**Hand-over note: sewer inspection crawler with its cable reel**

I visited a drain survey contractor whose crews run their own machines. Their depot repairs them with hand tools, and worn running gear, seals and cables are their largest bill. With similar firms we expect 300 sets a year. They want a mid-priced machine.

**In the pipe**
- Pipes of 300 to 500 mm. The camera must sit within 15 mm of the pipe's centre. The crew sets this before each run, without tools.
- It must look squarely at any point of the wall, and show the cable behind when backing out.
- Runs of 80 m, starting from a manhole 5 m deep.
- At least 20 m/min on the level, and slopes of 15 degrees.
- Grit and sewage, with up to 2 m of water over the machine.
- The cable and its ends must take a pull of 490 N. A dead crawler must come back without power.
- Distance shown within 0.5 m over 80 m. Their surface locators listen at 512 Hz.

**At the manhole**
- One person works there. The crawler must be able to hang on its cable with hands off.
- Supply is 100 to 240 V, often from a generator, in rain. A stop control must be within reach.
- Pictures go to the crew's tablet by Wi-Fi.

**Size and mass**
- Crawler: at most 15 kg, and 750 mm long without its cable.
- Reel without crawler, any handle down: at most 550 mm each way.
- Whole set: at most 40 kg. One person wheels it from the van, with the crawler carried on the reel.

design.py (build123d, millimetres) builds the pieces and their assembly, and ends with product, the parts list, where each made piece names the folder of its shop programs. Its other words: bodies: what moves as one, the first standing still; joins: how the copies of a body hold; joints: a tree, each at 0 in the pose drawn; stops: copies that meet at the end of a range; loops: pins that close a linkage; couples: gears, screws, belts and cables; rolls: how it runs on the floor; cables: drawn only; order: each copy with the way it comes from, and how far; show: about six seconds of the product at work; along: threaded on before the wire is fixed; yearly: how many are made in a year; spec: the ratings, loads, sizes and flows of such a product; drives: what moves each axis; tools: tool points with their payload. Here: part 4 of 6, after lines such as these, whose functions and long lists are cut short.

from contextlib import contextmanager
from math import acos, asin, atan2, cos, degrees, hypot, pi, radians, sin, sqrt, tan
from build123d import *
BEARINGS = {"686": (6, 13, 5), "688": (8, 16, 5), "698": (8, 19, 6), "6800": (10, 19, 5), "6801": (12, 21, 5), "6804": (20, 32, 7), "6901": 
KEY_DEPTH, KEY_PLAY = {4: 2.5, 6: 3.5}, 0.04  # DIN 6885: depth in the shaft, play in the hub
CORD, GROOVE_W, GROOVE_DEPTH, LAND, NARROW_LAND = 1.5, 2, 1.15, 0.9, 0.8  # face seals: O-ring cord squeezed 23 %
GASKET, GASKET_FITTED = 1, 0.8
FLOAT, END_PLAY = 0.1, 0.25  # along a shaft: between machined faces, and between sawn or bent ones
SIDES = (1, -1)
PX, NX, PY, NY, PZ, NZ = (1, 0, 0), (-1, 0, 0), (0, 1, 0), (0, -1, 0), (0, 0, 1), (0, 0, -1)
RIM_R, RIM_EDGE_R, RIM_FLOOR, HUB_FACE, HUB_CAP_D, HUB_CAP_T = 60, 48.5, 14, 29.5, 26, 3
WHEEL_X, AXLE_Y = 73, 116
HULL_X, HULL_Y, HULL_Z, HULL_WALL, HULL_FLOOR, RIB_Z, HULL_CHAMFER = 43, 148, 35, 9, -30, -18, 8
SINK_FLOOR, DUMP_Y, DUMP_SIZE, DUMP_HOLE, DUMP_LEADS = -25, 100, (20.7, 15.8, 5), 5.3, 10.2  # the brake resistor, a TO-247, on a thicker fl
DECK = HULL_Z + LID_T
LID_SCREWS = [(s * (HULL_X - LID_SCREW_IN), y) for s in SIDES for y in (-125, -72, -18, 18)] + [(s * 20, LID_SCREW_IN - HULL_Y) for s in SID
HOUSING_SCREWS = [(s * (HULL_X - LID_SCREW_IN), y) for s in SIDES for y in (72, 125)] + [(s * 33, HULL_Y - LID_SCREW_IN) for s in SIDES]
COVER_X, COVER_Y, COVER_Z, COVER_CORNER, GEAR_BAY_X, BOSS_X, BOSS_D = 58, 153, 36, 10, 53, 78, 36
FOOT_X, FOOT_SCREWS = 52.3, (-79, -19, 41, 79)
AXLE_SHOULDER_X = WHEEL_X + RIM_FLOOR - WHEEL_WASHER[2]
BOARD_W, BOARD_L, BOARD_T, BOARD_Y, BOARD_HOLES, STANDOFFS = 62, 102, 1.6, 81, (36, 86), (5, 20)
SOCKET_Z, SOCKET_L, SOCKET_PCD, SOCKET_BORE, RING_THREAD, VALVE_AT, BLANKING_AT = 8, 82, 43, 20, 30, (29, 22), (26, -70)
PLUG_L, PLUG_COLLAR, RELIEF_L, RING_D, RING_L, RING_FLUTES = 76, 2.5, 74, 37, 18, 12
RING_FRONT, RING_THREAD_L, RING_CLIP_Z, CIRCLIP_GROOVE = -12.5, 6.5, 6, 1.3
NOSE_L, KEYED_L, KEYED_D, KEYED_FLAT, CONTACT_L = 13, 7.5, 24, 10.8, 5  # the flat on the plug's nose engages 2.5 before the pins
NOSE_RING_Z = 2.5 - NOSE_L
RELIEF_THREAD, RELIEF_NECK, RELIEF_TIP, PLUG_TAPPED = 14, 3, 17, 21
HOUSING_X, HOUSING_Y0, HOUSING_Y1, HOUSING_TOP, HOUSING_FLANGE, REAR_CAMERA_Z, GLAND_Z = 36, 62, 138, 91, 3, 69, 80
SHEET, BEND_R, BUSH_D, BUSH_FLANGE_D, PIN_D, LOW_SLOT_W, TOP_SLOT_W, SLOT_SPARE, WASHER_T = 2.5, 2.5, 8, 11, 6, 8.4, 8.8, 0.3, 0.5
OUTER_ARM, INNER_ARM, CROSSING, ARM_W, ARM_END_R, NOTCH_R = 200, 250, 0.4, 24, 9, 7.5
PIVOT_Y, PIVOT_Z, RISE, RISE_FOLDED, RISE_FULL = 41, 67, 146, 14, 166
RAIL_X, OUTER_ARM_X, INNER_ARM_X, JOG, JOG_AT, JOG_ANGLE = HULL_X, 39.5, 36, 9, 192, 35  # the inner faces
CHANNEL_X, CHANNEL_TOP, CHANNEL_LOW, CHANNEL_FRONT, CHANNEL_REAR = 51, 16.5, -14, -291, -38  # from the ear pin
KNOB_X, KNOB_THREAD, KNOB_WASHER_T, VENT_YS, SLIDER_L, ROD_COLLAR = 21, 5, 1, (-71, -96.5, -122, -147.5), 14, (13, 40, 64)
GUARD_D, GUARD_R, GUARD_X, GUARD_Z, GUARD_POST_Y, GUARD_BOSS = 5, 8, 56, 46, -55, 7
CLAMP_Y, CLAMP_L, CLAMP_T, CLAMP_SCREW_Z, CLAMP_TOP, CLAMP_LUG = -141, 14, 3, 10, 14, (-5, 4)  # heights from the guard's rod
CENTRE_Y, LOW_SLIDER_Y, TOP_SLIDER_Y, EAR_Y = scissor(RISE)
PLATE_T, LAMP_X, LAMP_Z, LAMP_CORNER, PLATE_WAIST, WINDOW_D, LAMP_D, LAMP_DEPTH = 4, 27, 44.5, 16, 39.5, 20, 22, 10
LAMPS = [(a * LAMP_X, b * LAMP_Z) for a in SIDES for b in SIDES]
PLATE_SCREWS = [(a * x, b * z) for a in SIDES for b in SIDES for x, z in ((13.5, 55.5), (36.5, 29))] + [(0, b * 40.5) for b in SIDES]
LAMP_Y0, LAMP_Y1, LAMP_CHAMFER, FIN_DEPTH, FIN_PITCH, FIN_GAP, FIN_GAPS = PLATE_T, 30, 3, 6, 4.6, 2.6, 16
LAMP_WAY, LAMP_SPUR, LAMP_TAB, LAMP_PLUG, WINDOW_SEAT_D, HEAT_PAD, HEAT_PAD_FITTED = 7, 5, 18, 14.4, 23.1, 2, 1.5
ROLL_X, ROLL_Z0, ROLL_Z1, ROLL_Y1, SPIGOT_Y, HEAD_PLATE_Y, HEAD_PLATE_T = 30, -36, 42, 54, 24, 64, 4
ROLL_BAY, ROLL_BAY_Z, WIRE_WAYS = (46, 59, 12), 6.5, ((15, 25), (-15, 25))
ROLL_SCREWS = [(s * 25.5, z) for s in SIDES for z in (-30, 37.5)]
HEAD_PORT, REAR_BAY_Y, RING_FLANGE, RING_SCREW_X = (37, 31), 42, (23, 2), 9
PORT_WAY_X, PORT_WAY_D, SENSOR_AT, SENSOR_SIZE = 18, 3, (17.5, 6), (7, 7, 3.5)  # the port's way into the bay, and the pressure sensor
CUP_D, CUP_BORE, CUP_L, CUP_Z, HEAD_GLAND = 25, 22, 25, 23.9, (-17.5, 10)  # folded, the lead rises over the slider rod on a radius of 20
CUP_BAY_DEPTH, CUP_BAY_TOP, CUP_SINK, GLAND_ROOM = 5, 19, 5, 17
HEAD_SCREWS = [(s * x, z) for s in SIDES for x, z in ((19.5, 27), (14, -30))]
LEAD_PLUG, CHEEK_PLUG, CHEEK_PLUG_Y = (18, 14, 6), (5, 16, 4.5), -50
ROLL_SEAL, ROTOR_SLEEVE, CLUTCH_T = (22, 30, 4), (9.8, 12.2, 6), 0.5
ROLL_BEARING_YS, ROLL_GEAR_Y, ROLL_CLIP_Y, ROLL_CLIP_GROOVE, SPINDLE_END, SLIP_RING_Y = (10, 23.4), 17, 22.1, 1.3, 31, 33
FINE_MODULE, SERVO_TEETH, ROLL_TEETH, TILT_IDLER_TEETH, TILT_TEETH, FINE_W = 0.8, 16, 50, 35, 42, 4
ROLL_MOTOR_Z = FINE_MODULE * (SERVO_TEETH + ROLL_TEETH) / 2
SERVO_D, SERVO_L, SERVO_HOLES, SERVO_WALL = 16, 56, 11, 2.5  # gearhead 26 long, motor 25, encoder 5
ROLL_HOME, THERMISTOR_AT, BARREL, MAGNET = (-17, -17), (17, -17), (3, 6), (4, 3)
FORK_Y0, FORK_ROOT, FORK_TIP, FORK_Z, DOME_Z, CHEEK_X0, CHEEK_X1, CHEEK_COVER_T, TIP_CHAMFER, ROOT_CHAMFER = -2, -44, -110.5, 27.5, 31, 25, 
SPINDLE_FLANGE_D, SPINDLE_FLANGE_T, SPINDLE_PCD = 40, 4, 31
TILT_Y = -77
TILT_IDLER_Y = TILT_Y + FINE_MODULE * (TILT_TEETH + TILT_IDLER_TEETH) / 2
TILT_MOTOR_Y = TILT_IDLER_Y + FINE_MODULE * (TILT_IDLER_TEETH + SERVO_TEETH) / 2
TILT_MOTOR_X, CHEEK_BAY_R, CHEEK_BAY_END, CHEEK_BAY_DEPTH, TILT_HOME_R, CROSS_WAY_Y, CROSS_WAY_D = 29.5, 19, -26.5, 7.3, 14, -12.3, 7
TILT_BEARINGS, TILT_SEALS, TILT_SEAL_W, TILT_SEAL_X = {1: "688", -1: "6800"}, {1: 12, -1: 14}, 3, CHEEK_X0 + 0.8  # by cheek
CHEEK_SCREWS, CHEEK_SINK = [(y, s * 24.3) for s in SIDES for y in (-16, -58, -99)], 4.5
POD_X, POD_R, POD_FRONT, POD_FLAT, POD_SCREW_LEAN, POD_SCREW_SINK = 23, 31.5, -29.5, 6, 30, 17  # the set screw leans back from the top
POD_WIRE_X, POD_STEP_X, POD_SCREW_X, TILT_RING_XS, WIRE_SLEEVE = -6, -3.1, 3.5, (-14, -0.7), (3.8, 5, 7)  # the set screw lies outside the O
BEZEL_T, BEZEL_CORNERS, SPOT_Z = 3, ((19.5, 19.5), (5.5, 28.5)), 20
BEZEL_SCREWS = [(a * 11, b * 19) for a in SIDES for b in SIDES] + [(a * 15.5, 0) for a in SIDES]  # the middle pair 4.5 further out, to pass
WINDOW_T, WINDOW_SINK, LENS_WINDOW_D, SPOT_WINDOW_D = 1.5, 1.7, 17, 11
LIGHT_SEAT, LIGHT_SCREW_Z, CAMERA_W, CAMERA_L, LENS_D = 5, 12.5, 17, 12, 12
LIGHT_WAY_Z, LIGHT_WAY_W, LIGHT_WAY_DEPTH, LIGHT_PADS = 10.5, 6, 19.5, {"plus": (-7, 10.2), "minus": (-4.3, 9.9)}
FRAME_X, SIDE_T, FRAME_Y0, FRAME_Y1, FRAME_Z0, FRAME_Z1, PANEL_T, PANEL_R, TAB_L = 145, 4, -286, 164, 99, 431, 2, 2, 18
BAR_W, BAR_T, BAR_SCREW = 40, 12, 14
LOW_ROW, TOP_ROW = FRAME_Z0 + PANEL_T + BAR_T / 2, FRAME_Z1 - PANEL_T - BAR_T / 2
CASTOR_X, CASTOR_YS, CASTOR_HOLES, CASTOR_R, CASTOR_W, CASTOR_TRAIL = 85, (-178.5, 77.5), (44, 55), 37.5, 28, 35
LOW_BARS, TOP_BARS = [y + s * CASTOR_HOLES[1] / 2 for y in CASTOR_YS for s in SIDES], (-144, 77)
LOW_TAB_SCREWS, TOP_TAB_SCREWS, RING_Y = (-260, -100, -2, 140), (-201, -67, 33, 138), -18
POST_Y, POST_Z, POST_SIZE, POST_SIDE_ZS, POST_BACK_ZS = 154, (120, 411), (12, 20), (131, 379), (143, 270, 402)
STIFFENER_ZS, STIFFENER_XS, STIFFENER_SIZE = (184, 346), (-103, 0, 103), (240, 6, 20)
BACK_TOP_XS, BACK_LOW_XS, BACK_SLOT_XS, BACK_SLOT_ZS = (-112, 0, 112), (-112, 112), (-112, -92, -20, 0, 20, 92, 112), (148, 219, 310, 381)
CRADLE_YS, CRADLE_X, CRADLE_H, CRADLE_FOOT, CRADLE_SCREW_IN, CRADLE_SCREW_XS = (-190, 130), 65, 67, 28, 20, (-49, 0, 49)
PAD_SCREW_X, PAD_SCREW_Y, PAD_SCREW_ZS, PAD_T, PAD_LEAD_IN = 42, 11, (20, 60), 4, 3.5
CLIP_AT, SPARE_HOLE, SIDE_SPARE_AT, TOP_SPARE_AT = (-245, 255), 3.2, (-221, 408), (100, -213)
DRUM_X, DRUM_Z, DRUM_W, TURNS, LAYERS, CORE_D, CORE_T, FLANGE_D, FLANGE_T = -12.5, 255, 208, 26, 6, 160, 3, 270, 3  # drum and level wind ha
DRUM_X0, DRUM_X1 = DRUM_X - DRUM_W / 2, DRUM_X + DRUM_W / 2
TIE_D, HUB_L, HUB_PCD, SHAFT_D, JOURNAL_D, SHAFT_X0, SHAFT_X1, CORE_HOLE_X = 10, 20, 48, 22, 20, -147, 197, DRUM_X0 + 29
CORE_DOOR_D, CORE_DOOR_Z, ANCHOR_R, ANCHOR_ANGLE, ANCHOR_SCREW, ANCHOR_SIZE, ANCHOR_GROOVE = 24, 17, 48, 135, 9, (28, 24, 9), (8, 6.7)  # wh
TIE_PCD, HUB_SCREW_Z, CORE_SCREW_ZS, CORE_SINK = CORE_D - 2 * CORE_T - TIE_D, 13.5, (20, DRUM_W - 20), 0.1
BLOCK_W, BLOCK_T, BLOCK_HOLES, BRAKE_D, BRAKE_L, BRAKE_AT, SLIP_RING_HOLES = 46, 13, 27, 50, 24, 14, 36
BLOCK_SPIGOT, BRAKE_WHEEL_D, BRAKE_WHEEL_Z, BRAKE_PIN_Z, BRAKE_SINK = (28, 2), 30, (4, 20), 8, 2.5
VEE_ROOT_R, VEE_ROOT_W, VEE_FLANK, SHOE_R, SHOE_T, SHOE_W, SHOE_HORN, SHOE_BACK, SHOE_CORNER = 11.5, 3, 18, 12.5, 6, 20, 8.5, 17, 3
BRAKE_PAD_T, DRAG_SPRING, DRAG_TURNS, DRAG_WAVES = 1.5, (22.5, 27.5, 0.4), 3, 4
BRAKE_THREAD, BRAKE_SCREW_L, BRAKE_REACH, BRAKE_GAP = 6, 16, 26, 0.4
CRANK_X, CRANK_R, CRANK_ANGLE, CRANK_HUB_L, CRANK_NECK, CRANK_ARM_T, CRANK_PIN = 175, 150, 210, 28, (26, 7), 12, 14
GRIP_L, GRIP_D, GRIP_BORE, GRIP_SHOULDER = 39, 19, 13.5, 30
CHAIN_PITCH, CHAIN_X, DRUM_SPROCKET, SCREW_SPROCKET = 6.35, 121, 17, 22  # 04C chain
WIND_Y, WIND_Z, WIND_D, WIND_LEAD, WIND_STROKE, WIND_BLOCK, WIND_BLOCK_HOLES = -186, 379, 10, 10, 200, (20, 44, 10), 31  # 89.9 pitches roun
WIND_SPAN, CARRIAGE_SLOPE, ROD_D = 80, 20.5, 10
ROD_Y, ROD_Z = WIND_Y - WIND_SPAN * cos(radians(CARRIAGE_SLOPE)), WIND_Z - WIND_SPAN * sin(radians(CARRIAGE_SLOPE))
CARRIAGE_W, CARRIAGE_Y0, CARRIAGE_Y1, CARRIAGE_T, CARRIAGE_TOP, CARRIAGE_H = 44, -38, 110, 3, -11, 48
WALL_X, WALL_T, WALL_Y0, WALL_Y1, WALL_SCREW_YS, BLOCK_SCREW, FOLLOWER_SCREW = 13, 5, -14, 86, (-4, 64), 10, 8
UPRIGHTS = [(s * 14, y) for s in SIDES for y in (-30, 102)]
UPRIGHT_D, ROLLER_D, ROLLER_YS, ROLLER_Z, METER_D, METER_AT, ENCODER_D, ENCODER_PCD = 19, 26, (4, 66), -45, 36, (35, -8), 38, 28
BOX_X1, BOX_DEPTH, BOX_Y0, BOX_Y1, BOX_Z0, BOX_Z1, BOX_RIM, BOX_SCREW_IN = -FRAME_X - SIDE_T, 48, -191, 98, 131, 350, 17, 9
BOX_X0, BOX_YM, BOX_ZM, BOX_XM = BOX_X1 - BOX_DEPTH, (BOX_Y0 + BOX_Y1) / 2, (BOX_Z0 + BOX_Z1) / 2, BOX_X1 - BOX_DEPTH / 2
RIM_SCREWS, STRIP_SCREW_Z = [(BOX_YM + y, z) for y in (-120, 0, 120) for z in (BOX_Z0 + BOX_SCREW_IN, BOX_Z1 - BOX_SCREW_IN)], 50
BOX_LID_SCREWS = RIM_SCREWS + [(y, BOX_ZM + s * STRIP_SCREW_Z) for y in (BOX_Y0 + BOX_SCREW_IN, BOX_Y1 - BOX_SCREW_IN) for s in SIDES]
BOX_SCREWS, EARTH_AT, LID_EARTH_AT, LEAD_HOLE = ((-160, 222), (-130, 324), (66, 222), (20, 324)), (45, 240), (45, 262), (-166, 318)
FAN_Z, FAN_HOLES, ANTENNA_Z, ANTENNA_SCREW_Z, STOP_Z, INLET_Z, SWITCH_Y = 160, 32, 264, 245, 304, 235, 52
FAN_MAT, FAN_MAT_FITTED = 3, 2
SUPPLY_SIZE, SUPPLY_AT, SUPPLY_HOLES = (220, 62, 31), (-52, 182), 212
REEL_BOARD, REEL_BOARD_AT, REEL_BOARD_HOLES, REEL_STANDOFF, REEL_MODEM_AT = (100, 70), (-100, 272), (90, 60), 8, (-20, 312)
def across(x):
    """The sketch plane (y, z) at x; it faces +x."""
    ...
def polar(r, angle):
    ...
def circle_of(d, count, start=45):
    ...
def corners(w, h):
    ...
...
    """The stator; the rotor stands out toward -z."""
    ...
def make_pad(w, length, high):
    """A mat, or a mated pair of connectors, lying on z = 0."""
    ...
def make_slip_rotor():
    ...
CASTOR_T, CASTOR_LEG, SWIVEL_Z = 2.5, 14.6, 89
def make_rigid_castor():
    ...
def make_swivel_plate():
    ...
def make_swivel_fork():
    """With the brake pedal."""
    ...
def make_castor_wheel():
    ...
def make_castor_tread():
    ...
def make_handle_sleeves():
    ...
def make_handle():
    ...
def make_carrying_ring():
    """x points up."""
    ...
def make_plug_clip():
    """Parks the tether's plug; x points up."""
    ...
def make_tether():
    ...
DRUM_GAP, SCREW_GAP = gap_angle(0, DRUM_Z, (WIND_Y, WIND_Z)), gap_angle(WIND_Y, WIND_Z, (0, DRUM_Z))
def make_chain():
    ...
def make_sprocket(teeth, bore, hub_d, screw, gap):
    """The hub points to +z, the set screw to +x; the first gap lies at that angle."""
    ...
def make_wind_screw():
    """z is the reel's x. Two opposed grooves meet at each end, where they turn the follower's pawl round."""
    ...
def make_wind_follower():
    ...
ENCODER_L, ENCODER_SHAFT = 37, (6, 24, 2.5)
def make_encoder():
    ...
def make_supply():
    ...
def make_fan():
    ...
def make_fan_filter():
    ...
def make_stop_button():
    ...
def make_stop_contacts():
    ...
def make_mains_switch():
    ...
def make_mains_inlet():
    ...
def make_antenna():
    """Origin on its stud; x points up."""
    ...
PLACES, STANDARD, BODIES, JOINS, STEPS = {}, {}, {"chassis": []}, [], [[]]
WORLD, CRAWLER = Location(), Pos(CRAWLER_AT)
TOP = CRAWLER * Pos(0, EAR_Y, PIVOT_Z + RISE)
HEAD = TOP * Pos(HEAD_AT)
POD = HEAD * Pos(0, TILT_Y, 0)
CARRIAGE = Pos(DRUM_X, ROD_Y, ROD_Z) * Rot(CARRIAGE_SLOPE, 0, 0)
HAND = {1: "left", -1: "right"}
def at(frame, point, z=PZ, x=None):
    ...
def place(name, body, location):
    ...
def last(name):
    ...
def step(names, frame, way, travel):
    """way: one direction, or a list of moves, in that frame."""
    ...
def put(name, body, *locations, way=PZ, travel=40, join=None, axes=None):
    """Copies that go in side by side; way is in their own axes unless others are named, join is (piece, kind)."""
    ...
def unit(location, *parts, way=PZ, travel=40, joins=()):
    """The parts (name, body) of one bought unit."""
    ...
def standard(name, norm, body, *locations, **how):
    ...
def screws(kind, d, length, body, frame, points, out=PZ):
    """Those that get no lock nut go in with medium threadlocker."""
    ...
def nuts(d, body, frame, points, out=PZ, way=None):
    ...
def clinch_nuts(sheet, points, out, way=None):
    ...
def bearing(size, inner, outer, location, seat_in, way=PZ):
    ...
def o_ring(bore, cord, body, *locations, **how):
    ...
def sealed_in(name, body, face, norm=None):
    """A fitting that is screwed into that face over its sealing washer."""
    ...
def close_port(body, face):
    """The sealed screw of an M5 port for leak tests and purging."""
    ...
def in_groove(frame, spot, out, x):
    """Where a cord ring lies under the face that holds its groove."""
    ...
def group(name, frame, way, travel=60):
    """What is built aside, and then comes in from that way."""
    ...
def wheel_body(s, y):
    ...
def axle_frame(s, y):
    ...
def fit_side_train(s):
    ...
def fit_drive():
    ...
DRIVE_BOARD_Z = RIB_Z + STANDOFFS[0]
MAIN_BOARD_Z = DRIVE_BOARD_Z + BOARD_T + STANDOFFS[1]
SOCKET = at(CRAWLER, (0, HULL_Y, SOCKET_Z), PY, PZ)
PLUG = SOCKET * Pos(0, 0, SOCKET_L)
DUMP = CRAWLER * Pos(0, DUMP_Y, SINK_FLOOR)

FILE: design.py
def fit_camera(face, body, name):
    """Camera, light board and glazed bezel, on the face that takes them."""
    put("Camera", body, face * Pos(0, 0, -LIGHT_SEAT))
    put("Light board", body, face * Pos(0, 0, -LIGHT_SEAT))
    screws("Pan", 2, 5, body, face, [(0, s * LIGHT_SCREW_Z, BOARD_T - LIGHT_SEAT) for s in SIDES])
    put("Bezel O-ring", body, in_groove(face, (0, 0, 0), PZ, PX))
    with group(name, face, PZ, 20):
        put("Bezel", body, face)
        put("Lens window", body, face * Pos(0, 0, BEZEL_T - WINDOW_SINK), join=("Bezel", "glue"))
        put("Spot window", body, *(face * Pos(0, s * SPOT_Z, BEZEL_T - WINDOW_SINK) for s in SIDES), join=("Bezel", "glue"))
    screws("Countersunk", 2.5, 8, body, face, [(x, y, BEZEL_T) for x, y in BEZEL_SCREWS])


def close_hull():
    posts = lambda z: [CRAWLER * Pos(x, BOARD_Y + y, z) for x, y in corners(*BOARD_HOLES)]
    with group("socket", SOCKET, PZ):
        put("Socket", "chassis", SOCKET)
        o_ring(23.5, 1.5, "chassis", SOCKET * Pos(0, 0, -3.5), way=NZ)
        put("Sonde coil", "chassis", SOCKET * Pos(0, 0, 8), way=NZ, travel=70, join=("Socket", "glue"))
        put("Pin insert", "chassis", SOCKET * Pos(0, 0, SOCKET_L - NOSE_L), join=("Socket", "glue"))
    screws("Cap", 3, 10, "chassis", SOCKET, [(x, y, 5) for x, y in circle_of(SOCKET_PCD, 4)])
    sealed_in("Test valve", "chassis", at(CRAWLER, (VALVE_AT[0], HULL_Y, VALVE_AT[1]), PY))
    put("Brake resistor", "chassis", DUMP, travel=70)  # on heat paste
    screws("Pan", 3, 10, "chassis", DUMP, [(0, 0, DUMP_SIZE[2])])
    put("Short spacer", "chassis", *posts(RIB_Z), travel=70)
    put("Drive board", "chassis", CRAWLER * Pos(0, BOARD_Y, DRIVE_BOARD_Z), travel=70)
    put("Long spacer", "chassis", *posts(DRIVE_BOARD_Z + BOARD_T), travel=70)
    put("Main board", "chassis", CRAWLER * Pos(0, BOARD_Y, MAIN_BOARD_Z), travel=70)
    screws("Pan", 3, 6, "chassis", CRAWLER, [(x, BOARD_Y + y, MAIN_BOARD_Z + BOARD_T) for x, y in corners(*BOARD_HOLES)])
    put("Lid O-ring", "chassis", in_groove(CRAWLER, (0, 0, HULL_Z), PZ, PX))
    put("Lid", "chassis", CRAWLER)
    screws("Countersunk", 3, 10, "chassis", CRAWLER, [(x, y, DECK) for x, y in LID_SCREWS])
    close_port("chassis", CRAWLER * Pos(*BLANKING_AT, DECK))
    with group("rear housing", CRAWLER, PZ):
        put("Rear housing", "chassis", CRAWLER)
        fit_camera(CRAWLER * REAR_FACE.location, "chassis", "rear bezel")
        sealed_in("Gland", "chassis", at(CRAWLER, (0, HOUSING_Y0, GLAND_Z), NY), "GLAND M10")
        put("Housing O-ring", "chassis", in_groove(CRAWLER, (0, 0, DECK), NZ, NX))
    screws("Cap", 3, 12, "chassis", CRAWLER, [(x, y, DECK + HOUSING_FLANGE) for x, y in HOUSING_SCREWS])


def close_cheek(s):
    put("Cheek O-ring", "fork", in_groove(HEAD, (s * CHEEK_X1, 0, 0), (s, 0, 0), PY))
    put("Cheek cover", "fork", HEAD * Rot(0, 90 - 90 * s, 0), way=PX)
    screws("Cap", 2, 8, "fork", HEAD, [(s * (CHEEK_X1 + CHEEK_COVER_T - CHEEK_SINK), y, z) for y, z in CHEEK_SCREWS], (s, 0, 0))


def magnet(body, location, piece):
    standard("Magnet", "MAGNET {}x{}".format(*MAGNET), body, location, way=NZ, join=(piece, "glue"))


def fit_clutch(name, gear, body, location, shaft):
    """A gear with its tolerance ring, pressed on that shaft."""
    with group(gear.lower(), location, PZ):
        put(gear, body, location)
        put(name, body, location * Pos(0, 0, 0.1), join=(gear, "press"))
    JOINS.append([last(name), last(shaft), "press"])


def fit_fork():
    """The wire cheek stays open until the slip ring's leads are plugged in."""
    cross = at(POD, (0, 0, 0), PX, PZ)
    put("Fork", "fork", HEAD)
    magnet("fork", at(HEAD, (ROLL_HOME[0], FORK_Y0, ROLL_HOME[1]), NY), "Fork")
    motor = at(HEAD, (TILT_MOTOR_X, TILT_MOTOR_Y, 0), PX, PZ)
    unit(motor, ("Head motor", "fork"), ("Head motor output", "tilt motor"), way=NZ, travel=85)
    screws("Pan", 2, 5, "fork", motor, [(x, y, SERVO_WALL) for x, y in SERVO_SCREWS])
    put("Head pinion", "tilt motor", motor * Pos(0, 0, FLAT_START), join=("Head motor output", "glue"))
    put("Hall switch", "fork", at(HEAD, (-CHEEK_X1, TILT_Y, TILT_HOME_R), PX), way=NZ, join=("Fork", "glue"))
    with group("pod", POD, NY, 80):
        put("Pod", "pod", POD)
        magnet("pod", at(POD, (-POD_X, TILT_HOME_R, 0), PX), "Pod")
    with group("tilt shaft", cross, NZ, 85):
        put("Tilt shaft", "pod", at(POD, (0, 0, 0), PX, -POD_SCREW_WAY))
        for bore, z in zip((8.5, 6.5), TILT_RING_XS):
            o_ring(bore, 1, "pod", cross * Pos(0, 0, z), travel=70)
    screws("Set", 4, 8, "pod", POD, [POD_SCREW_WAY * (TILT_FLAT + 8) + (POD_SCREW_X, 0, 0)], POD_SCREW_WAY)
    for s, seal in zip(SIDES, ("Small tilt seal", "Tilt seal")):
        put(seal, "fork", at(POD, (s * (TILT_SEAL_X + TILT_SEAL_W), 0, 0), (-s, 0, 0)), way=NZ, join=("Fork", "press"))
        bearing(TILT_BEARINGS[s], "pod", "fork", at(POD, (s * (CHEEK_X1 - BEARINGS[TILT_BEARINGS[s]][2]), 0, 0), (s, 0, 0)), "Fork")
    put("Tilt circlip", "pod", cross * Pos(0, 0, TILT_CIRCLIP_X - 1.05), way=NZ, join=("Tilt shaft", "clamp"))
    put("Wire sleeve", "pod", at(POD, (POD_WIRE_X, POD_FRONT + LIGHT_WAY_DEPTH, 0), PY), way=NZ, join=("Pod", "glue"))
    put("Wire sleeve", "pod", cross * Pos(0, 0, TILT_END - 0.3), way=NZ, join=("Tilt shaft", "glue"))
    fit_camera(POD * POD_FACE.location, "pod", "front bezel")
    fit_clutch("Tilt clutch", "Tilt gear", "pod", cross * Pos(0, 0, CHEEK_X1), "Tilt shaft")
    standard("E-clip", "DIN6799 6", "pod", cross * Pos(0, 0, TILT_CLIP_X + 0.05) * Rot(0, 0, 180), way=NX)
    idler = at(HEAD, (CHEEK_X1, TILT_IDLER_Y, 0), PX, NY)
    standard("Idler dowel", "ISO2338 4x14", "fork", idler * Pos(0, 0, -7), join=("Fork", "press"))
    put("Tilt idler", "tilt idler", idler * Pos(0, 0, 0.1))
    close_cheek(1)
    o_ring(18, 1.5, "fork", in_groove(HEAD, (0, FORK_Y0 - SPINDLE_FLANGE_T, 0), PY, PX))
    put("Spindle", "fork", SPINDLE)
    screws("Countersunk", 3, 10, "fork", HEAD, [(x, FORK_Y0, z) for x, z in circle_of(SPINDLE_PCD, 4)], PY)


SPINDLE = at(HEAD, (0, 0, 0), PY, PZ)
LAMP_FRAMES = [at(HEAD, (x, LAMP_BOARD_Y, z), NY, (z, 0, 0)) for x, z in LAMPS]
LEAD_PLUG_Y, BAY_FLOOR = REAR_BAY_Y + 0.5 + LEAD_PLUG[1] / 2, ROLL_BAY_Z - ROLL_BAY[1] / 2


def build_head():
    """It is closed, tested and filled on the bench, before it goes on the lift."""
    put("Lamp housing", "top", HEAD)
    bearing("6804", "fork", "top", SPINDLE * Pos(0, 0, ROLL_BEARING_YS[0]), "Lamp housing")
    put("Roll seal", "top", at(HEAD, (0, LAMP_Y0 + ROLL_SEAL[2], 0), NY), join=("Lamp housing", "press"))
    put("Hall switch", "top", at(HEAD, (ROLL_HOME[0], LAMP_Y0 + 1, ROLL_HOME[1]), PY), join=("Lamp housing", "glue"))
    put("Thermistor", "top", at(HEAD, (THERMISTOR_AT[0], ROLL_GEAR_Y - BARREL[1], THERMISTOR_AT[1]), PY), join=("Lamp housing", "glue"))
    put("Heat pad", "top", *(lamp * Pos(0, 0, -(HEAT_PAD + HEAT_PAD_FITTED) / 2) for lamp in LAMP_FRAMES))
    put("Lamp board", "top", *LAMP_FRAMES)
    put("Reflector", "top", *(lamp * Pos(0, 0, BOARD_T) for lamp in LAMP_FRAMES))
    put("Lamp O-ring", "top", *(HEAD * Pos(0, GROOVE_DEPTH / 2, 0) * lamp_face(s).location for s in SIDES), way=NY, axes=HEAD)
    with group("light plate", HEAD, NY):
        put("Light plate", "top", HEAD)
        put("Lamp window", "top", *(at(HEAD, (x, PLATE_T, z), NY) for x, z in LAMPS), way=NZ, join=("Light plate", "glue"))
    screws("Countersunk", 2.5, 10, "top", HEAD, [(x, 0, z) for x, z in PLATE_SCREWS], NY)
    with group("fork", HEAD, NY):
        fit_fork()
    fit_clutch("Roll clutch", "Roll gear", "fork", SPINDLE * Pos(0, 0, ROLL_GEAR_Y), "Spindle")
    put("Circlip", "fork", SPINDLE * Pos(0, 0, ROLL_CLIP_Y) * Rot(0, 0, 180))
    put("Rotor sleeve", "fork", SPINDLE * Pos(0, 0, SPINDLE_END - ROTOR_SLEEVE[2]), join=("Spindle", "press"))
    with group("roll housing", HEAD, PY):
        put("Roll housing", "top", HEAD)
        bearing("6804", "fork", "top", SPINDLE * Pos(0, 0, ROLL_BEARING_YS[1]), "Roll housing", NZ)
        motor = at(HEAD, (0, SPIGOT_Y + SERVO_WALL, ROLL_MOTOR_Z), NY, PX)
        place("Head motor", "top", motor)
        output = motor * Rot(0, 0, 180 / SERVO_TEETH)
        step([last("Head motor"), place("Head motor output", "roll motor", output)], motor, NZ, 60)
        screws("Pan", 2, 5, "top", motor, [(x, y, SERVO_WALL) for x, y in SERVO_SCREWS])
        put("Head pinion", "roll motor", output * Pos(0, 0, FLAT_START), join=("Head motor output", "glue"))
        put("Pressure sensor", "top", at(HEAD, (SENSOR_AT[0], REAR_BAY_Y, SENSOR_AT[1]), PY, PX), join=("Roll housing", "glue"))
        put("Roll O-ring", "top", in_groove(HEAD, (0, LAMP_Y1, 0), NY, PX))
    unit(at(HEAD, (0, SLIP_RING_Y, 0), PY, PX), ("Head slip ring", "top"), ("Head slip ring rotor", "fork"), travel=50, joins=[("Head slip ring rotor", "Rotor sleeve", "press")])
    screws("Pan", 2, 5, "top", HEAD, [(s * RING_SCREW_X, REAR_BAY_Y + RING_FLANGE[1], 0) for s in SIDES], PY)
    put("Cheek connector", "fork", at(HEAD, (-CHEEK_X1, CHEEK_PLUG_Y, 0), NX, PZ), join=("Fork", "glue"))
    close_cheek(-1)
    put("Lead connector", "top", HEAD * Pos(0, LEAD_PLUG_Y, BAY_FLOOR), way=PY, join=("Roll housing", "glue"))
    put("Roll O-ring", "top", in_groove(HEAD, (0, ROLL_Y1, 0), PY, NX))
    with group("motor cup", HEAD, PY):
        put("Motor cup", "top", HEAD)
        sealed_in("Gland", "top", at(HEAD, (HEAD_GLAND[0], HEAD_PLATE_Y, HEAD_GLAND[1]), PY, PZ), "GLAND M10")
    screws("Cap", 3, 35, "top", HEAD, [(x, HEAD_PLATE_Y - CUP_SINK, z) for x, z in ROLL_SCREWS], PY)
    close_port("top", at(HEAD, (ROLL_X, *HEAD_PORT), PX))


KNOBS = {s: at(CRAWLER, (s * KNOB_X, TOP_SLIDER_Y, PIVOT_Z + RISE + CHANNEL_TOP + KNOB_WASHER_T), PZ, PX) for s in SIDES}


def fit_lift():
    outer = lambda x: at(CRAWLER, (x, PIVOT_Y, PIVOT_Z), NX, (0, TOP_SLIDER_Y - PIVOT_Y, RISE))
    inner = lambda x: at(CRAWLER, (x, LOW_SLIDER_Y, PIVOT_Z), PX, (0, EAR_Y - LOW_SLIDER_Y, RISE))
    pin = lambda s, x, y, rise: at(CRAWLER, (s * x, y, PIVOT_Z + rise), (s, 0, 0))
    outer_face, inner_face = OUTER_ARM_X + SHEET, INNER_ARM_X + SHEET
    for s in SIDES:
        rail = f"{HAND[s].title()} rail"
        with group(rail.lower(), CRAWLER, PZ):
            put(rail, "chassis", CRAWLER)
            put("Pivot bush", "chassis", pin(s, outer_face + END_PLAY, PIVOT_Y, 0), way=NZ, join=(rail, "press"))
            put("Slide bush", "inner arms", pin(s, inner_face + END_PLAY, LOW_SLIDER_Y, 0), way=NZ)
            put("Guard post", "chassis", at(CRAWLER, (s * (RAIL_X + SHEET), GUARD_POST_Y, GUARD_Z), (s, 0, 0), PY))
            screws("Button", 4, 8, "chassis", CRAWLER, [(s * RAIL_X, GUARD_POST_Y, GUARD_Z)], (-s, 0, 0))
            clamp = at(CRAWLER, (s * (RAIL_X + SHEET), CLAMP_Y, GUARD_Z), PZ, (s, 0, 0))
            put("Guard clamp", "chassis", clamp, way=PX)
            screws("Button", 4, 6, "chassis", clamp, [(CLAMP_T, 0, CLAMP_SCREW_Z)], PX)
        screws("Cap", 3, 8, "chassis", CRAWLER, [(s * FOOT_X, y, COVER_Z + SHEET) for y in FOOT_SCREWS])
    put("Guard", "chassis", CRAWLER, way=NY, travel=120)
    for s in SIDES:
        screws("Set", 4, 4, "chassis", CRAWLER, [(s * (GUARD_X + GUARD_D / 2 + 4), y, GUARD_Z) for y in (GUARD_POST_Y, CLAMP_Y)], (s, 0, 0))
    with group("scissor", CRAWLER, [(0, -10, 0), (0, 0, 60)]):
        put("Slider rod", "inner arms", pin(1, -INNER_ARM_X, LOW_SLIDER_Y, 0))
        for s in SIDES:
            with group(f"{HAND[s]} arms", CRAWLER, (s, 0, 0)):
                put("Outer arm", "outer arms", outer(outer_face if s > 0 else -OUTER_ARM_X))
                put("Pivot bush", "outer arms", pin(s, inner_face + END_PLAY, CENTRE_Y, CROSSING * RISE), way=NZ, join=("Outer arm", "press"))
                put("Pivot bush", "outer arms", pin(s, outer_face + PIVOT_GAP - END_PLAY, TOP_SLIDER_Y, RISE) * Rot(180, 0, 0), way=NZ, join=("Outer arm", "press"))
                put(f"{HAND[s].title()} inner arm", "inner arms", inner(s * INNER_ARM_X), way=(0, 0, -s))
                put("Pivot screw", "inner arms", pin(s, inner_face, CENTRE_Y, CROSSING * RISE))
                nuts(4, "inner arms", CRAWLER, [(s * INNER_ARM_X, CENTRE_Y, PIVOT_Z + CROSSING * RISE)], (-s, 0, 0))
        put("Pivot rod", "outer arms", pin(1, -OUTER_ARM_X, PIVOT_Y, 0), way=PY, axes=CRAWLER)
    for s in SIDES:
        put("Pivot screw", "outer arms", pin(s, outer_face, PIVOT_Y, 0))
        put("Low slide screw", "inner arms", pin(s, inner_face, LOW_SLIDER_Y, 0))
    with group("top", CRAWLER, PZ):
        put("Top channel", "top", TOP)
        put("Head plate", "top", HEAD, way=NY, join=("Top channel", "weld"))
        with group("head", HEAD, NY):
            build_head()
        screws("Button", 4, 10, "top", HEAD, [(x, HEAD_PLATE_Y + HEAD_PLATE_T, z) for x, z in HEAD_SCREWS], PY)
        for s in SIDES:
            put("Pivot bush", "top", pin(s, inner_face + JOG + END_PLAY, EAR_Y, RISE), way=NZ, join=("Top channel", "press"))
            put("Slide bush", "slider", pin(s, CHANNEL_X - SHEET - SLIDE_GAP - END_PLAY, TOP_SLIDER_Y, RISE), way=NZ)
        with group("slider", CRAWLER, NZ, 40):
            put("Slider", "slider", CRAWLER * Pos(0, TOP_SLIDER_Y, PIVOT_Z + RISE))
            put("Slider pad", "slider", CRAWLER * Pos(0, TOP_SLIDER_Y, PIVOT_Z + RISE + CHANNEL_TOP - SHEET - (GASKET + GASKET_FITTED) / 2), join=("Slider", "glue"))
        for s in SIDES:
            standard("Knob washer", f"ISO7089 M{KNOB_THREAD}", "slider", KNOBS[s] * Pos(0, 0, -KNOB_WASHER_T))
            put("Knob", f"{HAND[s]} knob", KNOBS[s])
    for s in SIDES:
        put("Top slide screw", "slider", pin(s, OUTER_ARM_X - 0.1, TOP_SLIDER_Y, RISE))
        put("Pivot screw", "inner arms", pin(s, inner_face + JOG, EAR_Y, RISE))
        nuts(4, "inner arms", CRAWLER, [(s * (INNER_ARM_X + JOG), EAR_Y, PIVOT_Z + RISE)], (-s, 0, 0))


def fit_wheels():
    for s in SIDES:
        for y in (-AXLE_Y, AXLE_Y):
            axle, body = axle_frame(s, y), wheel_body(s, y)
            put("Wheel washer", body, axle * Pos(0, 0, AXLE_SHOULDER_X), travel=25)
            put("Wheel key", body, axle * Pos(6 - KEY_DEPTH[4], 0, WHEEL_KEY), way=PX, travel=10)
            with group(body, axle, PZ):
                put("Rim", body, axle * Pos(0, 0, WHEEL_X))
                put("Tyre", body, axle * Pos(0, 0, WHEEL_X), join=("Rim", "glue"))
            put("Hub cap", body, axle * Pos(0, 0, WHEEL_X + HUB_FACE))
            screws("Button", 5, 12, body, axle, [(0, 0, WHEEL_X + HUB_FACE + HUB_CAP_T - 1)])


def build_crawler():
    put("Hull", "chassis", CRAWLER)
    for s in SIDES:
        fit_side_train(s)
    fit_drive()
    close_hull()
    fit_lift()
    fit_wheels()
    with group("plug", PLUG, PZ):
        put("Plug body", "chassis", PLUG)
        o_ring(17.5, 1.5, "chassis", PLUG * Pos(0, 0, NOSE_RING_Z), way=NZ)
        put("Socket insert", "chassis", PLUG * Pos(0, 0, -NOSE_L), way=NZ, join=("Plug body", "glue"))
    put("Lock ring", "chassis", PLUG, travel=100)
    put("Plug circlip", "chassis", PLUG * Pos(0, 0, RING_CLIP_Z + 0.05), travel=80)
    with group("strain relief", PLUG, PZ):
        put("Strain relief", "chassis", PLUG * Pos(0, 0, PLUG_L))
        o_ring(11.5, 1.5, "chassis", PLUG * Pos(0, 0, PLUG_L - RELIEF_NECK / 2), way=NZ)


CASTORS = [(f"{HAND[s]} {end} castor", s * CASTOR_X, y, trail) for end, y, trail in zip(("front", "rear"), CASTOR_YS, (0, CASTOR_TRAIL)) for s in SIDES]


def build_floor():
    put("Floor", "chassis", WORLD)
    for s in SIDES:
        clinch_nuts("Floor", [(s * (FRAME_X - PANEL_T), y, LOW_ROW) for y in LOW_TAB_SCREWS], (-s, 0, 0))
    clinch_nuts("Floor", [(x, FRAME_Y1 - PANEL_T, LOW_ROW) for x in BACK_LOW_XS], NY)
    put("Castor bar", "chassis", *(Pos(0, y, LOW_ROW) for y in LOW_BARS))
    for name, x, y, trail in CASTORS:
        fork, half = f"{name} fork" if trail else "chassis", CASTOR_LEG + CASTOR_T
        with group(name, WORLD, NZ):
            if trail:
                unit(Pos(x, y, 0), ("Swivel plate", "chassis"), ("Swivel fork", fork))
            else:
                put("Rigid castor", "chassis", Pos(x, y, 0))
            unit(at(WORLD, (x, y + trail, CASTOR_R), PX, PZ), ("Castor wheel", name), ("Castor tread", name), way=NX, travel=80)
            standard("Castor axle", "ISO4017 M6x45", fork, at(WORLD, (x + half, y + trail, CASTOR_R), PX), travel=55)
            nuts(6, fork, WORLD, [(x - half, y + trail, CASTOR_R)], NX)
    screws("Button", 5, 25, "chassis", WORLD, [(x, y, FRAME_Z0 - CASTOR_T) for x, y in CASTOR_BOLTS], NZ)
    nuts(5, "chassis", WORLD, [(x, y, LOW_ROW + BAR_T / 2) for x, y in CASTOR_BOLTS])


DRUM = at(WORLD, (0, 0, DRUM_Z), PX, (0, *polar(1, CRANK_ANGLE)))
WIND = at(WORLD, (0, WIND_Y, WIND_Z), PX, PZ)
HUBS = DRUM * Pos(0, 0, DRUM_X0), DRUM * Pos(0, 0, DRUM_X1) * Rot(180, 0, 0)
ANCHOR = HUBS[0] * Pos(*polar(ANCHOR_R, ANCHOR_ANGLE), 0) * Rot(0, 0, ANCHOR_ANGLE + 180)


def build_drum():
    put("Drum shaft", "drum", DRUM)
    put("Drum key", "drum", *(DRUM * Pos(SHAFT_D / 2 - KEY_DEPTH[6], 0, z) for z in HUB_KEYS), way=PX)
    for hub in HUBS:
        put("Drum hub", "drum", hub, way=NZ, travel=140)
        screws("Set", 5, 6, "drum", hub, [(-SHAFT_D / 2 - 6, 0, HUB_SCREW_Z)], NX)
    for hub in HUBS:
        put("Drum flange", "drum", hub * Pos(0, 0, -FLANGE_T), way=NZ, travel=120)
        screws("Button", 4, 10, "drum", hub, [(x, y, -FLANGE_T) for x, y in circle_of(HUB_PCD, 4)], NZ)
        if hub is HUBS[0]:
            put("Tether clip", "drum", ANCHOR)
            screws("Button", 4, 12, "drum", ANCHOR, [(s * ANCHOR_SCREW, 0, -FLANGE_T) for s in SIDES], NZ)
            with group("core", hub, PZ, 330):
                put("Drum core", "drum", hub)
                for x, y in circle_of(TIE_PCD, 4):
                    tie = at(hub, (x, y, 0), PZ, (x, y, 0))
                    put("Tie rod", "drum", tie, way=[(-5, 0, 0), (0, 0, DRUM_W + 10)])
                    screws("Countersunk", 3, 10, "drum", tie, [(TIE_D / 2 + CORE_T - CORE_SINK, 0, z) for z in CORE_SCREW_ZS], PX)
        screws("Button", 5, 12, "drum", hub, [(x, y, -FLANGE_T) for x, y in circle_of(TIE_PCD, 4)], NZ)
    STEPS[-1].append({"put": [place("Tether", "drum", HUBS[0])], "in_place": "wound"})
    put("Drum sprocket", "drum", DRUM * Pos(0, 0, CHAIN_X) * Rot(180, 0, 0), way=NZ, travel=90)
    screws("Set", 3, 4, "drum", DRUM, [(SHAFT_D / 2 + 3, 0, CHAIN_X - 7)], PX)


ENCODER = at(CARRIAGE, (WALL_X + WALL_T, *METER_AT), NX, PZ)

BOTTOM_Z = WALL_TOP - CARRIAGE_H


def fit_roller(roller, sleeve, body, foot):
    with group(body, CARRIAGE, NZ):
        put(sleeve, "carriage", foot)
        put(roller, body, foot * Pos(0, 0, 0.3), travel=60)


def build_level_wind():
    put("Carriage top", "carriage", CARRIAGE * Pos(0, 0, WALL_TOP))
    place("Wind follower", "carriage", CARRIAGE * Pos(0, WIND_SPAN, 0))
    step([place("Wind screw", "wind screw", WIND), last("Wind follower")], CARRIAGE, PZ, 40)
    screws("Cap", 3, 8, "carriage", CARRIAGE, [(0, WIND_SPAN + s * FOLLOWER_SCREW, WALL_TOP) for s in SIDES], NZ)
    with group("counter", CARRIAGE, [(0, 0, -50)]):
        put("Encoder wall", "carriage", CARRIAGE * Pos(WALL_X, 0, 0))
        unit(ENCODER, ("Encoder", "carriage"), ("Encoder shaft", "measuring wheel"), way=NZ)
        screws("Countersunk", 3, 10, "carriage", CARRIAGE, [(WALL_X, y, z) for y, z in ENCODER_SCREWS], NX)
        put("Measuring wheel", "measuring wheel", at(CARRIAGE, (0, *METER_AT), PX, PZ), way=NZ)
        screws("Set", 3, 4, "measuring wheel", CARRIAGE, [(8, METER_AT[0], METER_AT[1] + ENCODER_SHAFT[2] + 4)])
    put("Plain wall", "carriage", CARRIAGE * Pos(-WALL_X - WALL_T, 0, 0), way=NX)
    screws("Countersunk", 3, 8, "carriage", CARRIAGE, [(x, y, CARRIAGE_TOP) for x, y in WALL_SCREWS])
    put("Rod block", "carriage", CARRIAGE)
    screws("Countersunk", 3, 25, "carriage", CARRIAGE, [(0, s * BLOCK_SCREW, -CARRIAGE_TOP) for s in SIDES])
    for k, y in enumerate(ROLLER_YS):
        fit_roller("Cable roller", "Roller sleeve", f"cable roller {k + 1}", at(CARRIAGE, (-WALL_X, y, ROLLER_Z), PX))
    screws("Cap", 4, 45, "carriage", CARRIAGE, [(-WALL_X - WALL_T, y, ROLLER_Z) for y in ROLLER_YS], NX)
    nuts(4, "carriage", CARRIAGE, [(WALL_X + WALL_T, y, ROLLER_Z) for y in ROLLER_YS], PX)
    for k, (x, y) in enumerate(UPRIGHTS):
        fit_roller("Upright roller", "Upright sleeve", f"upright roller {k + 1}", CARRIAGE * Pos(x, y, BOTTOM_Z))
    put("Carriage bottom", "carriage", CARRIAGE * Pos(0, 0, BOTTOM_Z) * Rot(0, 180, 0))
    screws("Countersunk", 3, 8, "carriage", CARRIAGE, [(x, y, BOTTOM_Z - CARRIAGE_T) for x, y in WALL_SCREWS], NZ)
    screws("Cap", 4, 60, "carriage", CARRIAGE, [(x, y, CARRIAGE_TOP) for x, y in UPRIGHTS])
    nuts(4, "carriage", CARRIAGE, [(x, y, BOTTOM_Z - CARRIAGE_T) for x, y in UPRIGHTS], NZ)
    put("Guide rod", "chassis", at(WORLD, (-FRAME_X, ROD_Y, ROD_Z), PX), travel=170)
    put("Screw sprocket", "wind screw", WIND * Pos(0, 0, CHAIN_X))
    screws("Set", 4, 5, "wind screw", WIND, [(WIND_D / 2 - 0.5 + 5, 0, CHAIN_X + 7)], PX)


def fit_blocks(s):
    """One side's bearing blocks, each with its bearing pressed in beforehand."""
    for piece, size, turning, (y, z), t in (("Bearing block", "6804", "drum", (0, DRUM_Z), BLOCK_T), ("Wind block", "686", "wind screw", (WIND_Y, WIND_Z), WIND_BLOCK[2])):
        frame = at(WORLD, (s * FRAME_X, y, z), (-s, 0, 0), PZ)
        with group(f"{HAND[s]} {piece.lower()}", WORLD, PX, 70):
            put(piece, "chassis", frame)
            bearing(size, turning, "chassis", frame * Pos(0, 0, t - BEARINGS[size][2]), piece)


def through_side(s, d, length, points):
    screws("Countersunk", d, length, "chassis", WORLD, [(s * (FRAME_X + SIDE_T), y, z) for y, z in points], (s, 0, 0))


BRAKE = at(WORLD, (FRAME_X + SIDE_T, 0, DRUM_Z), PX, PZ)
BRAKE_SCREW = at(BRAKE, (SHOE_BACK + BRAKE_GAP + BRAKE_SCREW_L, 0, BRAKE_AT), PX, NY)
CRANK = DRUM * Pos(0, 0, CRANK_X)
BOX_FLOOR = BOX_X1 - PANEL_T


def build_top():
    put("Top", "chassis", WORLD)
    for s in SIDES:
        clinch_nuts("Top", [(s * (FRAME_X - PANEL_T), y, TOP_ROW) for y in (*TOP_TAB_SCREWS, RING_Y)], (-s, 0, 0))
    clinch_nuts("Top", [(x, FRAME_Y1 - PANEL_T, TOP_ROW) for x in BACK_TOP_XS], NY)
    clinch_nuts("Top", [(x, y, FRAME_Z1 - PANEL_T) for x, y in CRADLE_SCREWS], NZ)
    for y, turn in zip(CRADLE_YS, (0, 180)):
        cradle = Pos(0, y, FRAME_Z1) * Rot(0, 0, turn)
        put("Cradle", "chassis", cradle)
        screws("Button", 4, 8, "chassis", cradle, [(x, CRADLE_SCREW_IN, PANEL_T) for x in CRADLE_SCREW_XS])
        for s in SIDES:
            with group(f"pad {len(PLACES.get('Cradle pad', [])) + 1}", cradle, PY, 20):
                put("Cradle pad", "chassis", cradle * Pos(0, 0, sum(PAD_SCREW_ZS) / 2) * Rot(0, 90 - 90 * s, 0))
                for (x, y), out in (((PAD_SCREW_X, PANEL_T), NY), ((CRADLE_X - PANEL_T, PAD_SCREW_Y), (s, 0, 0))):
                    standard("Insert", f"INSERT M3x{PAD_T}", "chassis", *(at(cradle, (s * x, y, z), out) for z in PAD_SCREW_ZS), travel=10, join=("Cradle pad", "press"))
            screws("Button", 3, 6, "chassis", cradle, [(s * CRADLE_X, PAD_SCREW_Y, z) for z in PAD_SCREW_ZS], (s, 0, 0))
        screws("Button", 3, 6, "chassis", cradle, [(s * PAD_SCREW_X, 0, z) for s in SIDES for z in PAD_SCREW_ZS], NY)


def build_box():
    put("Box", "chassis", WORLD)
    for y, z in RIM_SCREWS:
        clinch_nuts("Box", [(BOX_X0 + PANEL_T, y, z)], PX, [(5, 0, 0), (0, (BOX_YM - y) / 2, (BOX_ZM - z) / 2), (-40, 0, 0)])
    for end, y, s in (("front", BOX_Y0, 1), ("rear", BOX_Y1, -1)):
        with group(f"{end} strip", WORLD, NX):
            put("Box strip", "chassis", at(WORLD, (BOX_X0, y + s * PANEL_T, BOX_ZM), PX, (0, s, 0)), join=("Box", "weld"))
            clinch_nuts("Box strip", [(BOX_X0 + PANEL_T, y + s * BOX_SCREW_IN, BOX_ZM + k * STRIP_SCREW_Z) for k in SIDES], PX)
    standard("Standoff", f"STANDOFF M3x{REEL_STANDOFF}", "chassis", *(at(WORLD, (BOX_X1, y, z), NX) for y, z in REEL_BOARD_SCREWS), way=NZ, join=("Box", "press"))
    vent, round_the_rim = at(WORLD, (BOX_XM, BOX_Y0 + PANEL_T, FAN_Z), PY, PX), [(0, 0, 18), (0, -20, 0), (-60, 0, 0)]
    put("Fan filter", "chassis", vent * Pos(0, 0, (FAN_MAT_FITTED - FAN_MAT) / 2), way=round_the_rim)
    put("Fan", "chassis", vent * Pos(0, 0, FAN_MAT_FITTED), way=round_the_rim)
    screws("Button", 3, 20, "chassis", WORLD, [(x, BOX_Y0, z) for x, z in FAN_SCREWS], NY)
    through_mouth = [(0, 25, 0), (0, 0, 20), (-60, 0, 0)]
    nuts(3, "chassis", WORLD, [(x, BOX_Y0 + PANEL_T + FAN_MAT_FITTED + 10, z) for x, z in FAN_SCREWS], PY, through_mouth)
    put("Antenna", "chassis", at(WORLD, (BOX_XM, BOX_Y0, ANTENNA_Z), NY, PZ))
    nuts(6, "chassis", WORLD, [(BOX_XM, BOX_Y0 + PANEL_T, ANTENNA_Z)], PY, through_mouth)
    screws("Button", 3, 10, "chassis", WORLD, [(BOX_XM, BOX_Y0 - 3, ANTENNA_SCREW_Z)], NY)
    nuts(3, "chassis", WORLD, [(BOX_XM, BOX_Y0 + PANEL_T, ANTENNA_SCREW_Z)], PY, through_mouth)
    put("Stop button", "chassis", at(WORLD, (BOX_XM, BOX_Y1, STOP_Z), PY, PX))
    put("Stop contacts", "chassis", at(WORLD, (BOX_XM, BOX_Y1 - PANEL_T, STOP_Z), NY, PX), way=[(0, 0, 20), (-50, 0, 0)])
    put("Mains inlet", "chassis", at(WORLD, (BOX_XM, BOX_Y1, INLET_Z), PY, PX), join=("Box", "snap"))
    put("Mains switch", "chassis", Pos(BOX_XM, SWITCH_Y, BOX_Z1), join=("Box", "snap"))
    put("Air filter", "chassis", at(WORLD, (BOX_XM, BOX_Y1 - PANEL_T, FAN_Z + 10), NY, PX), way=[(0, 0, 25), (-60, 0, 0)], join=("Box", "glue"))


def fit_brake():
    put("Drag spring", "chassis", BRAKE, travel=50)
    put("Brake pad", "chassis", BRAKE * Pos(0, 0, BRAKE_WHEEL_Z[0] - BRAKE_PAD_T), travel=50)
    wheel = DRUM * Pos(0, 0, FRAME_X + SIDE_T)
    put("Brake wheel", "drum", wheel, travel=50)
    put("Brake pin", "drum", at(wheel, (0, -14, BRAKE_PIN_Z), PY), join=("Brake wheel", "press"))
    put("Brake shoe", "chassis", BRAKE * Pos(0, 0, BRAKE_AT), way=PX, travel=20)
    with group("brake hub", BRAKE, PZ, 55):
        put("Brake hub", "chassis", BRAKE)
        put("Brake screw", "brake screw", BRAKE_SCREW)
    screws("Button", 4, 35, "chassis", BRAKE, [(x, y, BRAKE_L - BRAKE_SINK) for x, y in corners(BLOCK_HOLES, BLOCK_HOLES)])


def build_reel():
    """The frame is built lying on its box side: each piece is screwed to that plate as it comes, and both shafts stand upright in their bearings."""
    with group("floor", WORLD, PZ):
        build_floor()
    with group("box side", WORLD, NX):
        put("Box side", "chassis", WORLD)
        fit_blocks(-1)
        through_side(-1, 4, 12, WIND_SCREWS + BLOCK_SCREWS)
        put("Grommet", "chassis", at(WORLD, (BOX_X1, *LEAD_HOLE), PX))
    through_side(-1, 5, 12, LOW_BAR_SCREWS)
    through_side(-1, 4, 10, FLOOR_SCREWS)
    for y in TOP_BARS:
        put("Top bar", "chassis", Pos(0, y, TOP_ROW))
        through_side(-1, 5, 12, [(y + s * BAR_SCREW, TOP_ROW) for s in SIDES])
    put("Post", "chassis", Pos(-POST_X, POST_Y, 0), way=PY)
    through_side(-1, 5, 12, POST_SCREWS)
    with group("drum", WORLD, PX, 30):
        build_drum()
    with group("level wind", WORLD, PX, 20):
        build_level_wind()
    through_side(-1, 5, 12, ROD_SCREWS)
    STEPS[-1].append({"put": [place("Chain", "chassis", Pos(CHAIN_X, 0, 0))], "in_place": "threaded"})
    with group("top panel", WORLD, PZ):
        build_top()
    through_side(-1, 4, 10, TOP_SCREWS)
    fit_blocks(1)
    with group("crank side", WORLD, PX, 70):
        clip = at(WORLD, (FRAME_X, *CLIP_AT), NX, PZ)
        put("Crank side", "chassis", WORLD)
        put("Plug clip", "chassis", clip)
        screws("Pan", 3, 6, "chassis", clip, [(0, 0, 2)])
    through_side(1, 5, 12, LOW_BAR_SCREWS + TOP_BAR_SCREWS + ROD_SCREWS)
    through_side(1, 4, 10, FLOOR_SCREWS + TOP_SCREWS)
    through_side(1, 4, 12, WIND_SCREWS)
    put("Post", "chassis", Pos(POST_X, POST_Y, 0), way=PY)
    through_side(1, 5, 12, POST_SCREWS)
    fit_brake()
    for s in SIDES:
        put("Carrying ring", "chassis", at(WORLD, (s * (FRAME_X + SIDE_T), RING_Y, TOP_ROW), (s, 0, 0), PZ))
    back = FRAME_Y1 + PANEL_T
    with group("back", WORLD, PY):
        put("Back", "chassis", WORLD)
        clinch_nuts("Back", [(x, FRAME_Y1, z) for x, z in HANDLE_HOLES], NY)
        put("Stiffener", "chassis", *(Pos(0, FRAME_Y1 - STIFFENER_SIZE[1] / 2, z) for z in STIFFENER_ZS), way=NY)
        screws("Button", 4, 8, "chassis", WORLD, [(x, back, z) for x, z in STIFFENER_SCREWS], PY)
    screws("Button", 4, 8, "chassis", WORLD, [(x, back, z) for x, z in BACK_SCREWS], PY)
    unit(WORLD, ("Handle sleeves", "chassis"), ("Handle", "handle"), way=PY)
    screws("Button", 4, 10, "chassis", WORLD, [(x, back + 4, z) for x, z in HANDLE_HOLES], PY)
    put("Crank", "drum", CRANK)
    put("Crank pin", "drum", at(CRANK, (0, -14, CRANK_PIN), PY), join=("Crank", "press"))
    put("Grip", "grip", CRANK * Pos(CRANK_R, 0, CRANK_HUB_L + 0.1))
    put("Grip screw", "drum", CRANK * Pos(CRANK_R, 0, CRANK_HUB_L), travel=70)
    put("Grip cap", "grip", CRANK * Pos(CRANK_R, 0, CRANK_HUB_L + 0.1 + GRIP_L), join=("Grip", "press"))
    slip_ring = at(WORLD, (BOX_X1, 0, DRUM_Z), NX, PY)
    put("Rotor sleeve", "drum", DRUM * Pos(0, 0, SHAFT_X0), way=NZ, join=("Drum shaft", "press"))
    unit(slip_ring, ("Reel slip ring", "chassis"), ("Reel slip ring rotor", "drum"), joins=[("Reel slip ring rotor", "Rotor sleeve", "press")])
    screws("Pan", 3, 6, "chassis", WORLD, [(BOX_X1 - 2.5, y, z) for y, z in SLIP_RING_SCREWS], NX)
    with group("box", WORLD, NX):
        build_box()
    screws("Button", 4, 6, "chassis", WORLD, [(BOX_FLOOR, y, z) for y, z in BOX_SCREWS], NX)
    put("Earth washer", "chassis", at(WORLD, (BOX_FLOOR, *EARTH_AT), NX))
    put("Earth tag", "chassis", at(WORLD, (BOX_FLOOR - WASHER_T, *EARTH_AT), NX))
    screws("Button", 4, 8, "chassis", WORLD, [(BOX_FLOOR - WASHER_T - 0.8, *EARTH_AT)], NX)
    put("Power supply", "chassis", at(WORLD, (BOX_FLOOR, *SUPPLY_AT), NX, PY), travel=60)
    screws("Button", 4, 8, "chassis", WORLD, [(BOX_FLOOR - 2, y, z) for y, z in SUPPLY_SCREWS], NX)
    put("Reel modem", "chassis", at(WORLD, (BOX_FLOOR, *REEL_MODEM_AT), NX, PY), travel=60)
    screws("Pan", 3, 8, "chassis", WORLD, [(BOX_FLOOR - 2, y, z) for y, z in REEL_MODEM_SCREWS], NX)
    put("Reel board", "chassis", at(WORLD, (BOX_X1 - REEL_STANDOFF, *REEL_BOARD_AT), NX, PY), travel=60)
    screws("Pan", 3, 6, "chassis", WORLD, [(BOX_X1 - REEL_STANDOFF - BOARD_T, y, z) for y, z in REEL_BOARD_SCREWS], NX)
    put("Box gasket", "chassis", across(BOX_X0 - (GASKET + GASKET_FITTED) / 2).location, way=NZ)
    with group("box lid", WORLD, NX):
        stud = at(WORLD, (LID_X, *LID_EARTH_AT), PX)
        put("Box lid", "chassis", WORLD)
        standard("Earth stud", "STUD M4x10", "chassis", stud * Pos(0, 0, -PANEL_T), way=NZ, join=("Box lid", "press"))
        put("Earth washer", "chassis", stud)
        put("Earth tag", "chassis", stud * Pos(0, 0, WASHER_T))
        nuts(4, "chassis", stud, [(0, 0, WASHER_T + 0.8)])
    screws("Button", 4, 8, "chassis", WORLD, [(LID_X - PANEL_T, y, z) for y, z in BOX_LID_SCREWS], NX)


build_reel()
with group("crawler", WORLD, PZ, 100):
    build_crawler()


def copies(name, shape):
    return [location * shape for location in PLACES[name]]


if __name__ == "__main__":
    assembly = Compound(children=[
        *copies("Floor", make_floor()),  # Floor
        *copies("Castor bar", make_castor_bar()),  # Castor bar
        *copies("Rigid castor", make_rigid_castor()),  # Rigid castor
        *copies("Castor wheel", make_castor_wheel()),  # Castor wheel
        *copies("Castor tread", make_castor_tread()),  # Castor tread
        *copies("Swivel plate", make_swivel_plate()),  # Swivel plate
        *copies("Swivel fork", make_swivel_fork()),  # Swivel fork
        *copies("Box side", make_box_side()),  # Box side
        *copies("Bearing block", make_bearing_block()),  # Bearing block
        *copies("Wind block", make_wind_block()),  # Wind block
        *copies("Grommet", make_grommet()),  # Grommet
        *copies("Top bar", make_top_bar()),  # Top bar
        *copies("Post", make_post()),  # Post
        *copies("Drum shaft", make_drum_shaft()),  # Drum shaft
        *copies("Drum key", make_key(6, 16)),  # Drum key
        *copies("Drum hub", make_drum_hub()),  # Drum hub
        *copies("Drum flange", make_drum_flange()),  # Drum flange
        *copies("Tether clip", make_tether_clip()),  # Tether clip
        *copies("Tie rod", make_tie_rod()),  # Tie rod
        *copies("Drum core", make_drum_core()),  # Drum core
        *copies("Tether", make_tether()),  # Tether
        *copies("Drum sprocket", make_sprocket(DRUM_SPROCKET, SHAFT_D, 28, 3, CRANK_ANGLE - DRUM_GAP)),  # Drum sprocket
        *copies("Carriage top", make_carriage_top()),  # Carriage top
        *copies("Wind follower", make_wind_follower()),  # Wind follower
        *copies("Wind screw", make_wind_screw()),  # Wind screw
        *copies("Encoder wall", make_encoder_wall()),  # Encoder wall
        *copies("Encoder", make_encoder()),  # Encoder
        *copies("Encoder shaft", make_output(ENCODER_SHAFT)),  # Encoder shaft
        *copies("Measuring wheel", make_measuring_wheel()),  # Measuring wheel
        *copies("Plain wall", make_plain_wall()),  # Plain wall
        *copies("Rod block", make_rod_block()),  # Rod block
        *copies("Roller sleeve", make_roller_sleeve()),  # Roller sleeve
        *copies("Cable roller", make_cable_roller()),  # Cable roller
        *copies("Upright sleeve", make_upright_sleeve()),  # Upright sleeve
        *copies("Upright roller", make_upright_roller()),  # Upright roller
        *copies("Carriage bottom", make_carriage_bottom()),  # Carriage bottom
        *copies("Guide rod", make_guide_rod()),  # Guide rod
        *copies("Screw sprocket", make_sprocket(SCREW_SPROCKET, WIND_D, 20, 4, SCREW_GAP - 90)),  # Screw sprocket
        *copies("Chain", make_chain()),  # Chain
        *copies("Top", make_top()),  # Top
        *copies("Cradle", make_cradle()),  # Cradle
        *copies("Cradle pad", make_cradle_pad()),  # Cradle pad
        *copies("Crank side", make_crank_side()),  # Crank side
        *copies("Brake hub", make_brake_hub()),  # Brake hub
        *copies("Plug clip", make_plug_clip()),  # Plug clip
        *copies("Carrying ring", make_carrying_ring()),  # Carrying ring
        *copies("Back", make_back()),  # Back
        *copies("Stiffener", make_stiffener()),  # Stiffener
        *copies("Handle sleeves", make_handle_sleeves()),  # Handle sleeves
        *copies("Handle", make_handle()),  # Handle
        *copies("Brake pad", make_brake_pad()),  # Brake pad
        *copies("Drag spring", make_drag_spring()),  # Drag spring
        *copies("Brake wheel", make_brake_wheel()),  # Brake wheel
        *copies("Brake pin", make_sleeve(3, 5, 28)),  # Brake pin
        *copies("Brake shoe", make_brake_shoe()),  # Brake shoe
        *copies("Brake screw", make_brake_screw()),  # Brake screw
        *copies("Crank", make_crank()),  # Crank
        *copies("Crank pin", make_sleeve(3, 5, 28)),  # Crank pin
        *copies("Grip", make_grip()),  # Grip
        *copies("Grip screw", make_shoulder_screw(8, GRIP_SHOULDER, 6, 11, 13, 5.5)),  # Grip screw
        *copies("Grip cap", make_grip_cap()),  # Grip cap
        *copies("Reel slip ring", make_slip_ring(22, 28, (44, 2.5), 0, SLIP_RING_HOLES / 2, 3)),  # Reel slip ring
        *copies("Reel slip ring rotor", make_slip_rotor()),  # Reel slip ring rotor
        *copies("Rotor sleeve", make_sleeve(*ROTOR_SLEEVE)),  # Rotor sleeve
        *copies("Box", make_box()),  # Box
        *copies("Box strip", make_box_strip()),  # Box strip
        *copies("Fan", make_fan()),  # Fan
        *copies("Antenna", make_antenna()),  # Antenna
        *copies("Stop button", make_stop_button()),  # Stop button
        *copies("Stop contacts", make_stop_contacts()),  # Stop contacts
        *copies("Mains inlet", make_mains_inlet()),  # Mains inlet
        *copies("Mains switch", make_mains_switch()),  # Mains switch
        *copies("Air filter", make_pad(34, 52, 5)),  # Air filter
        *copies("Fan filter", make_fan_filter()),  # Fan filter
        *copies("Earth washer", make_sleeve(4.3, 8, WASHER_T)),  # Earth washer
        *copies("Earth tag", make_sleeve(4.3, 8.5, 0.8)),  # Earth tag
        *copies("Power supply", make_supply()),  # Power supply
        *copies("Reel modem", make_modem()),  # Reel modem
        *copies("Reel board", make_reel_board()),  # Reel board
        *copies("Box lid", make_box_lid()),  # Box lid
        *copies("Box gasket", make_box_gasket()),  # Box gasket
        *copies("Earth stud", make_stud(4, 10)),  # Earth stud
        *copies("Hull", make_hull()),  # Hull
        *copies("Front axle", make_front_axle()),  # Front axle
        *copies("Gear key", make_key(4, GEAR_KEY_L, round_ends=False)),  # Gear key
        *copies("Axle gear", make_axle_gear()),  # Axle gear
        *copies("Rear axle", make_rear_axle()),  # Rear axle
        *copies("Idler pin", make_idler_pin()),  # Idler pin
        *copies("Idler gear", make_idler_gear()),  # Idler gear
        *copies("Side cover", make_side_cover()),  # Side cover
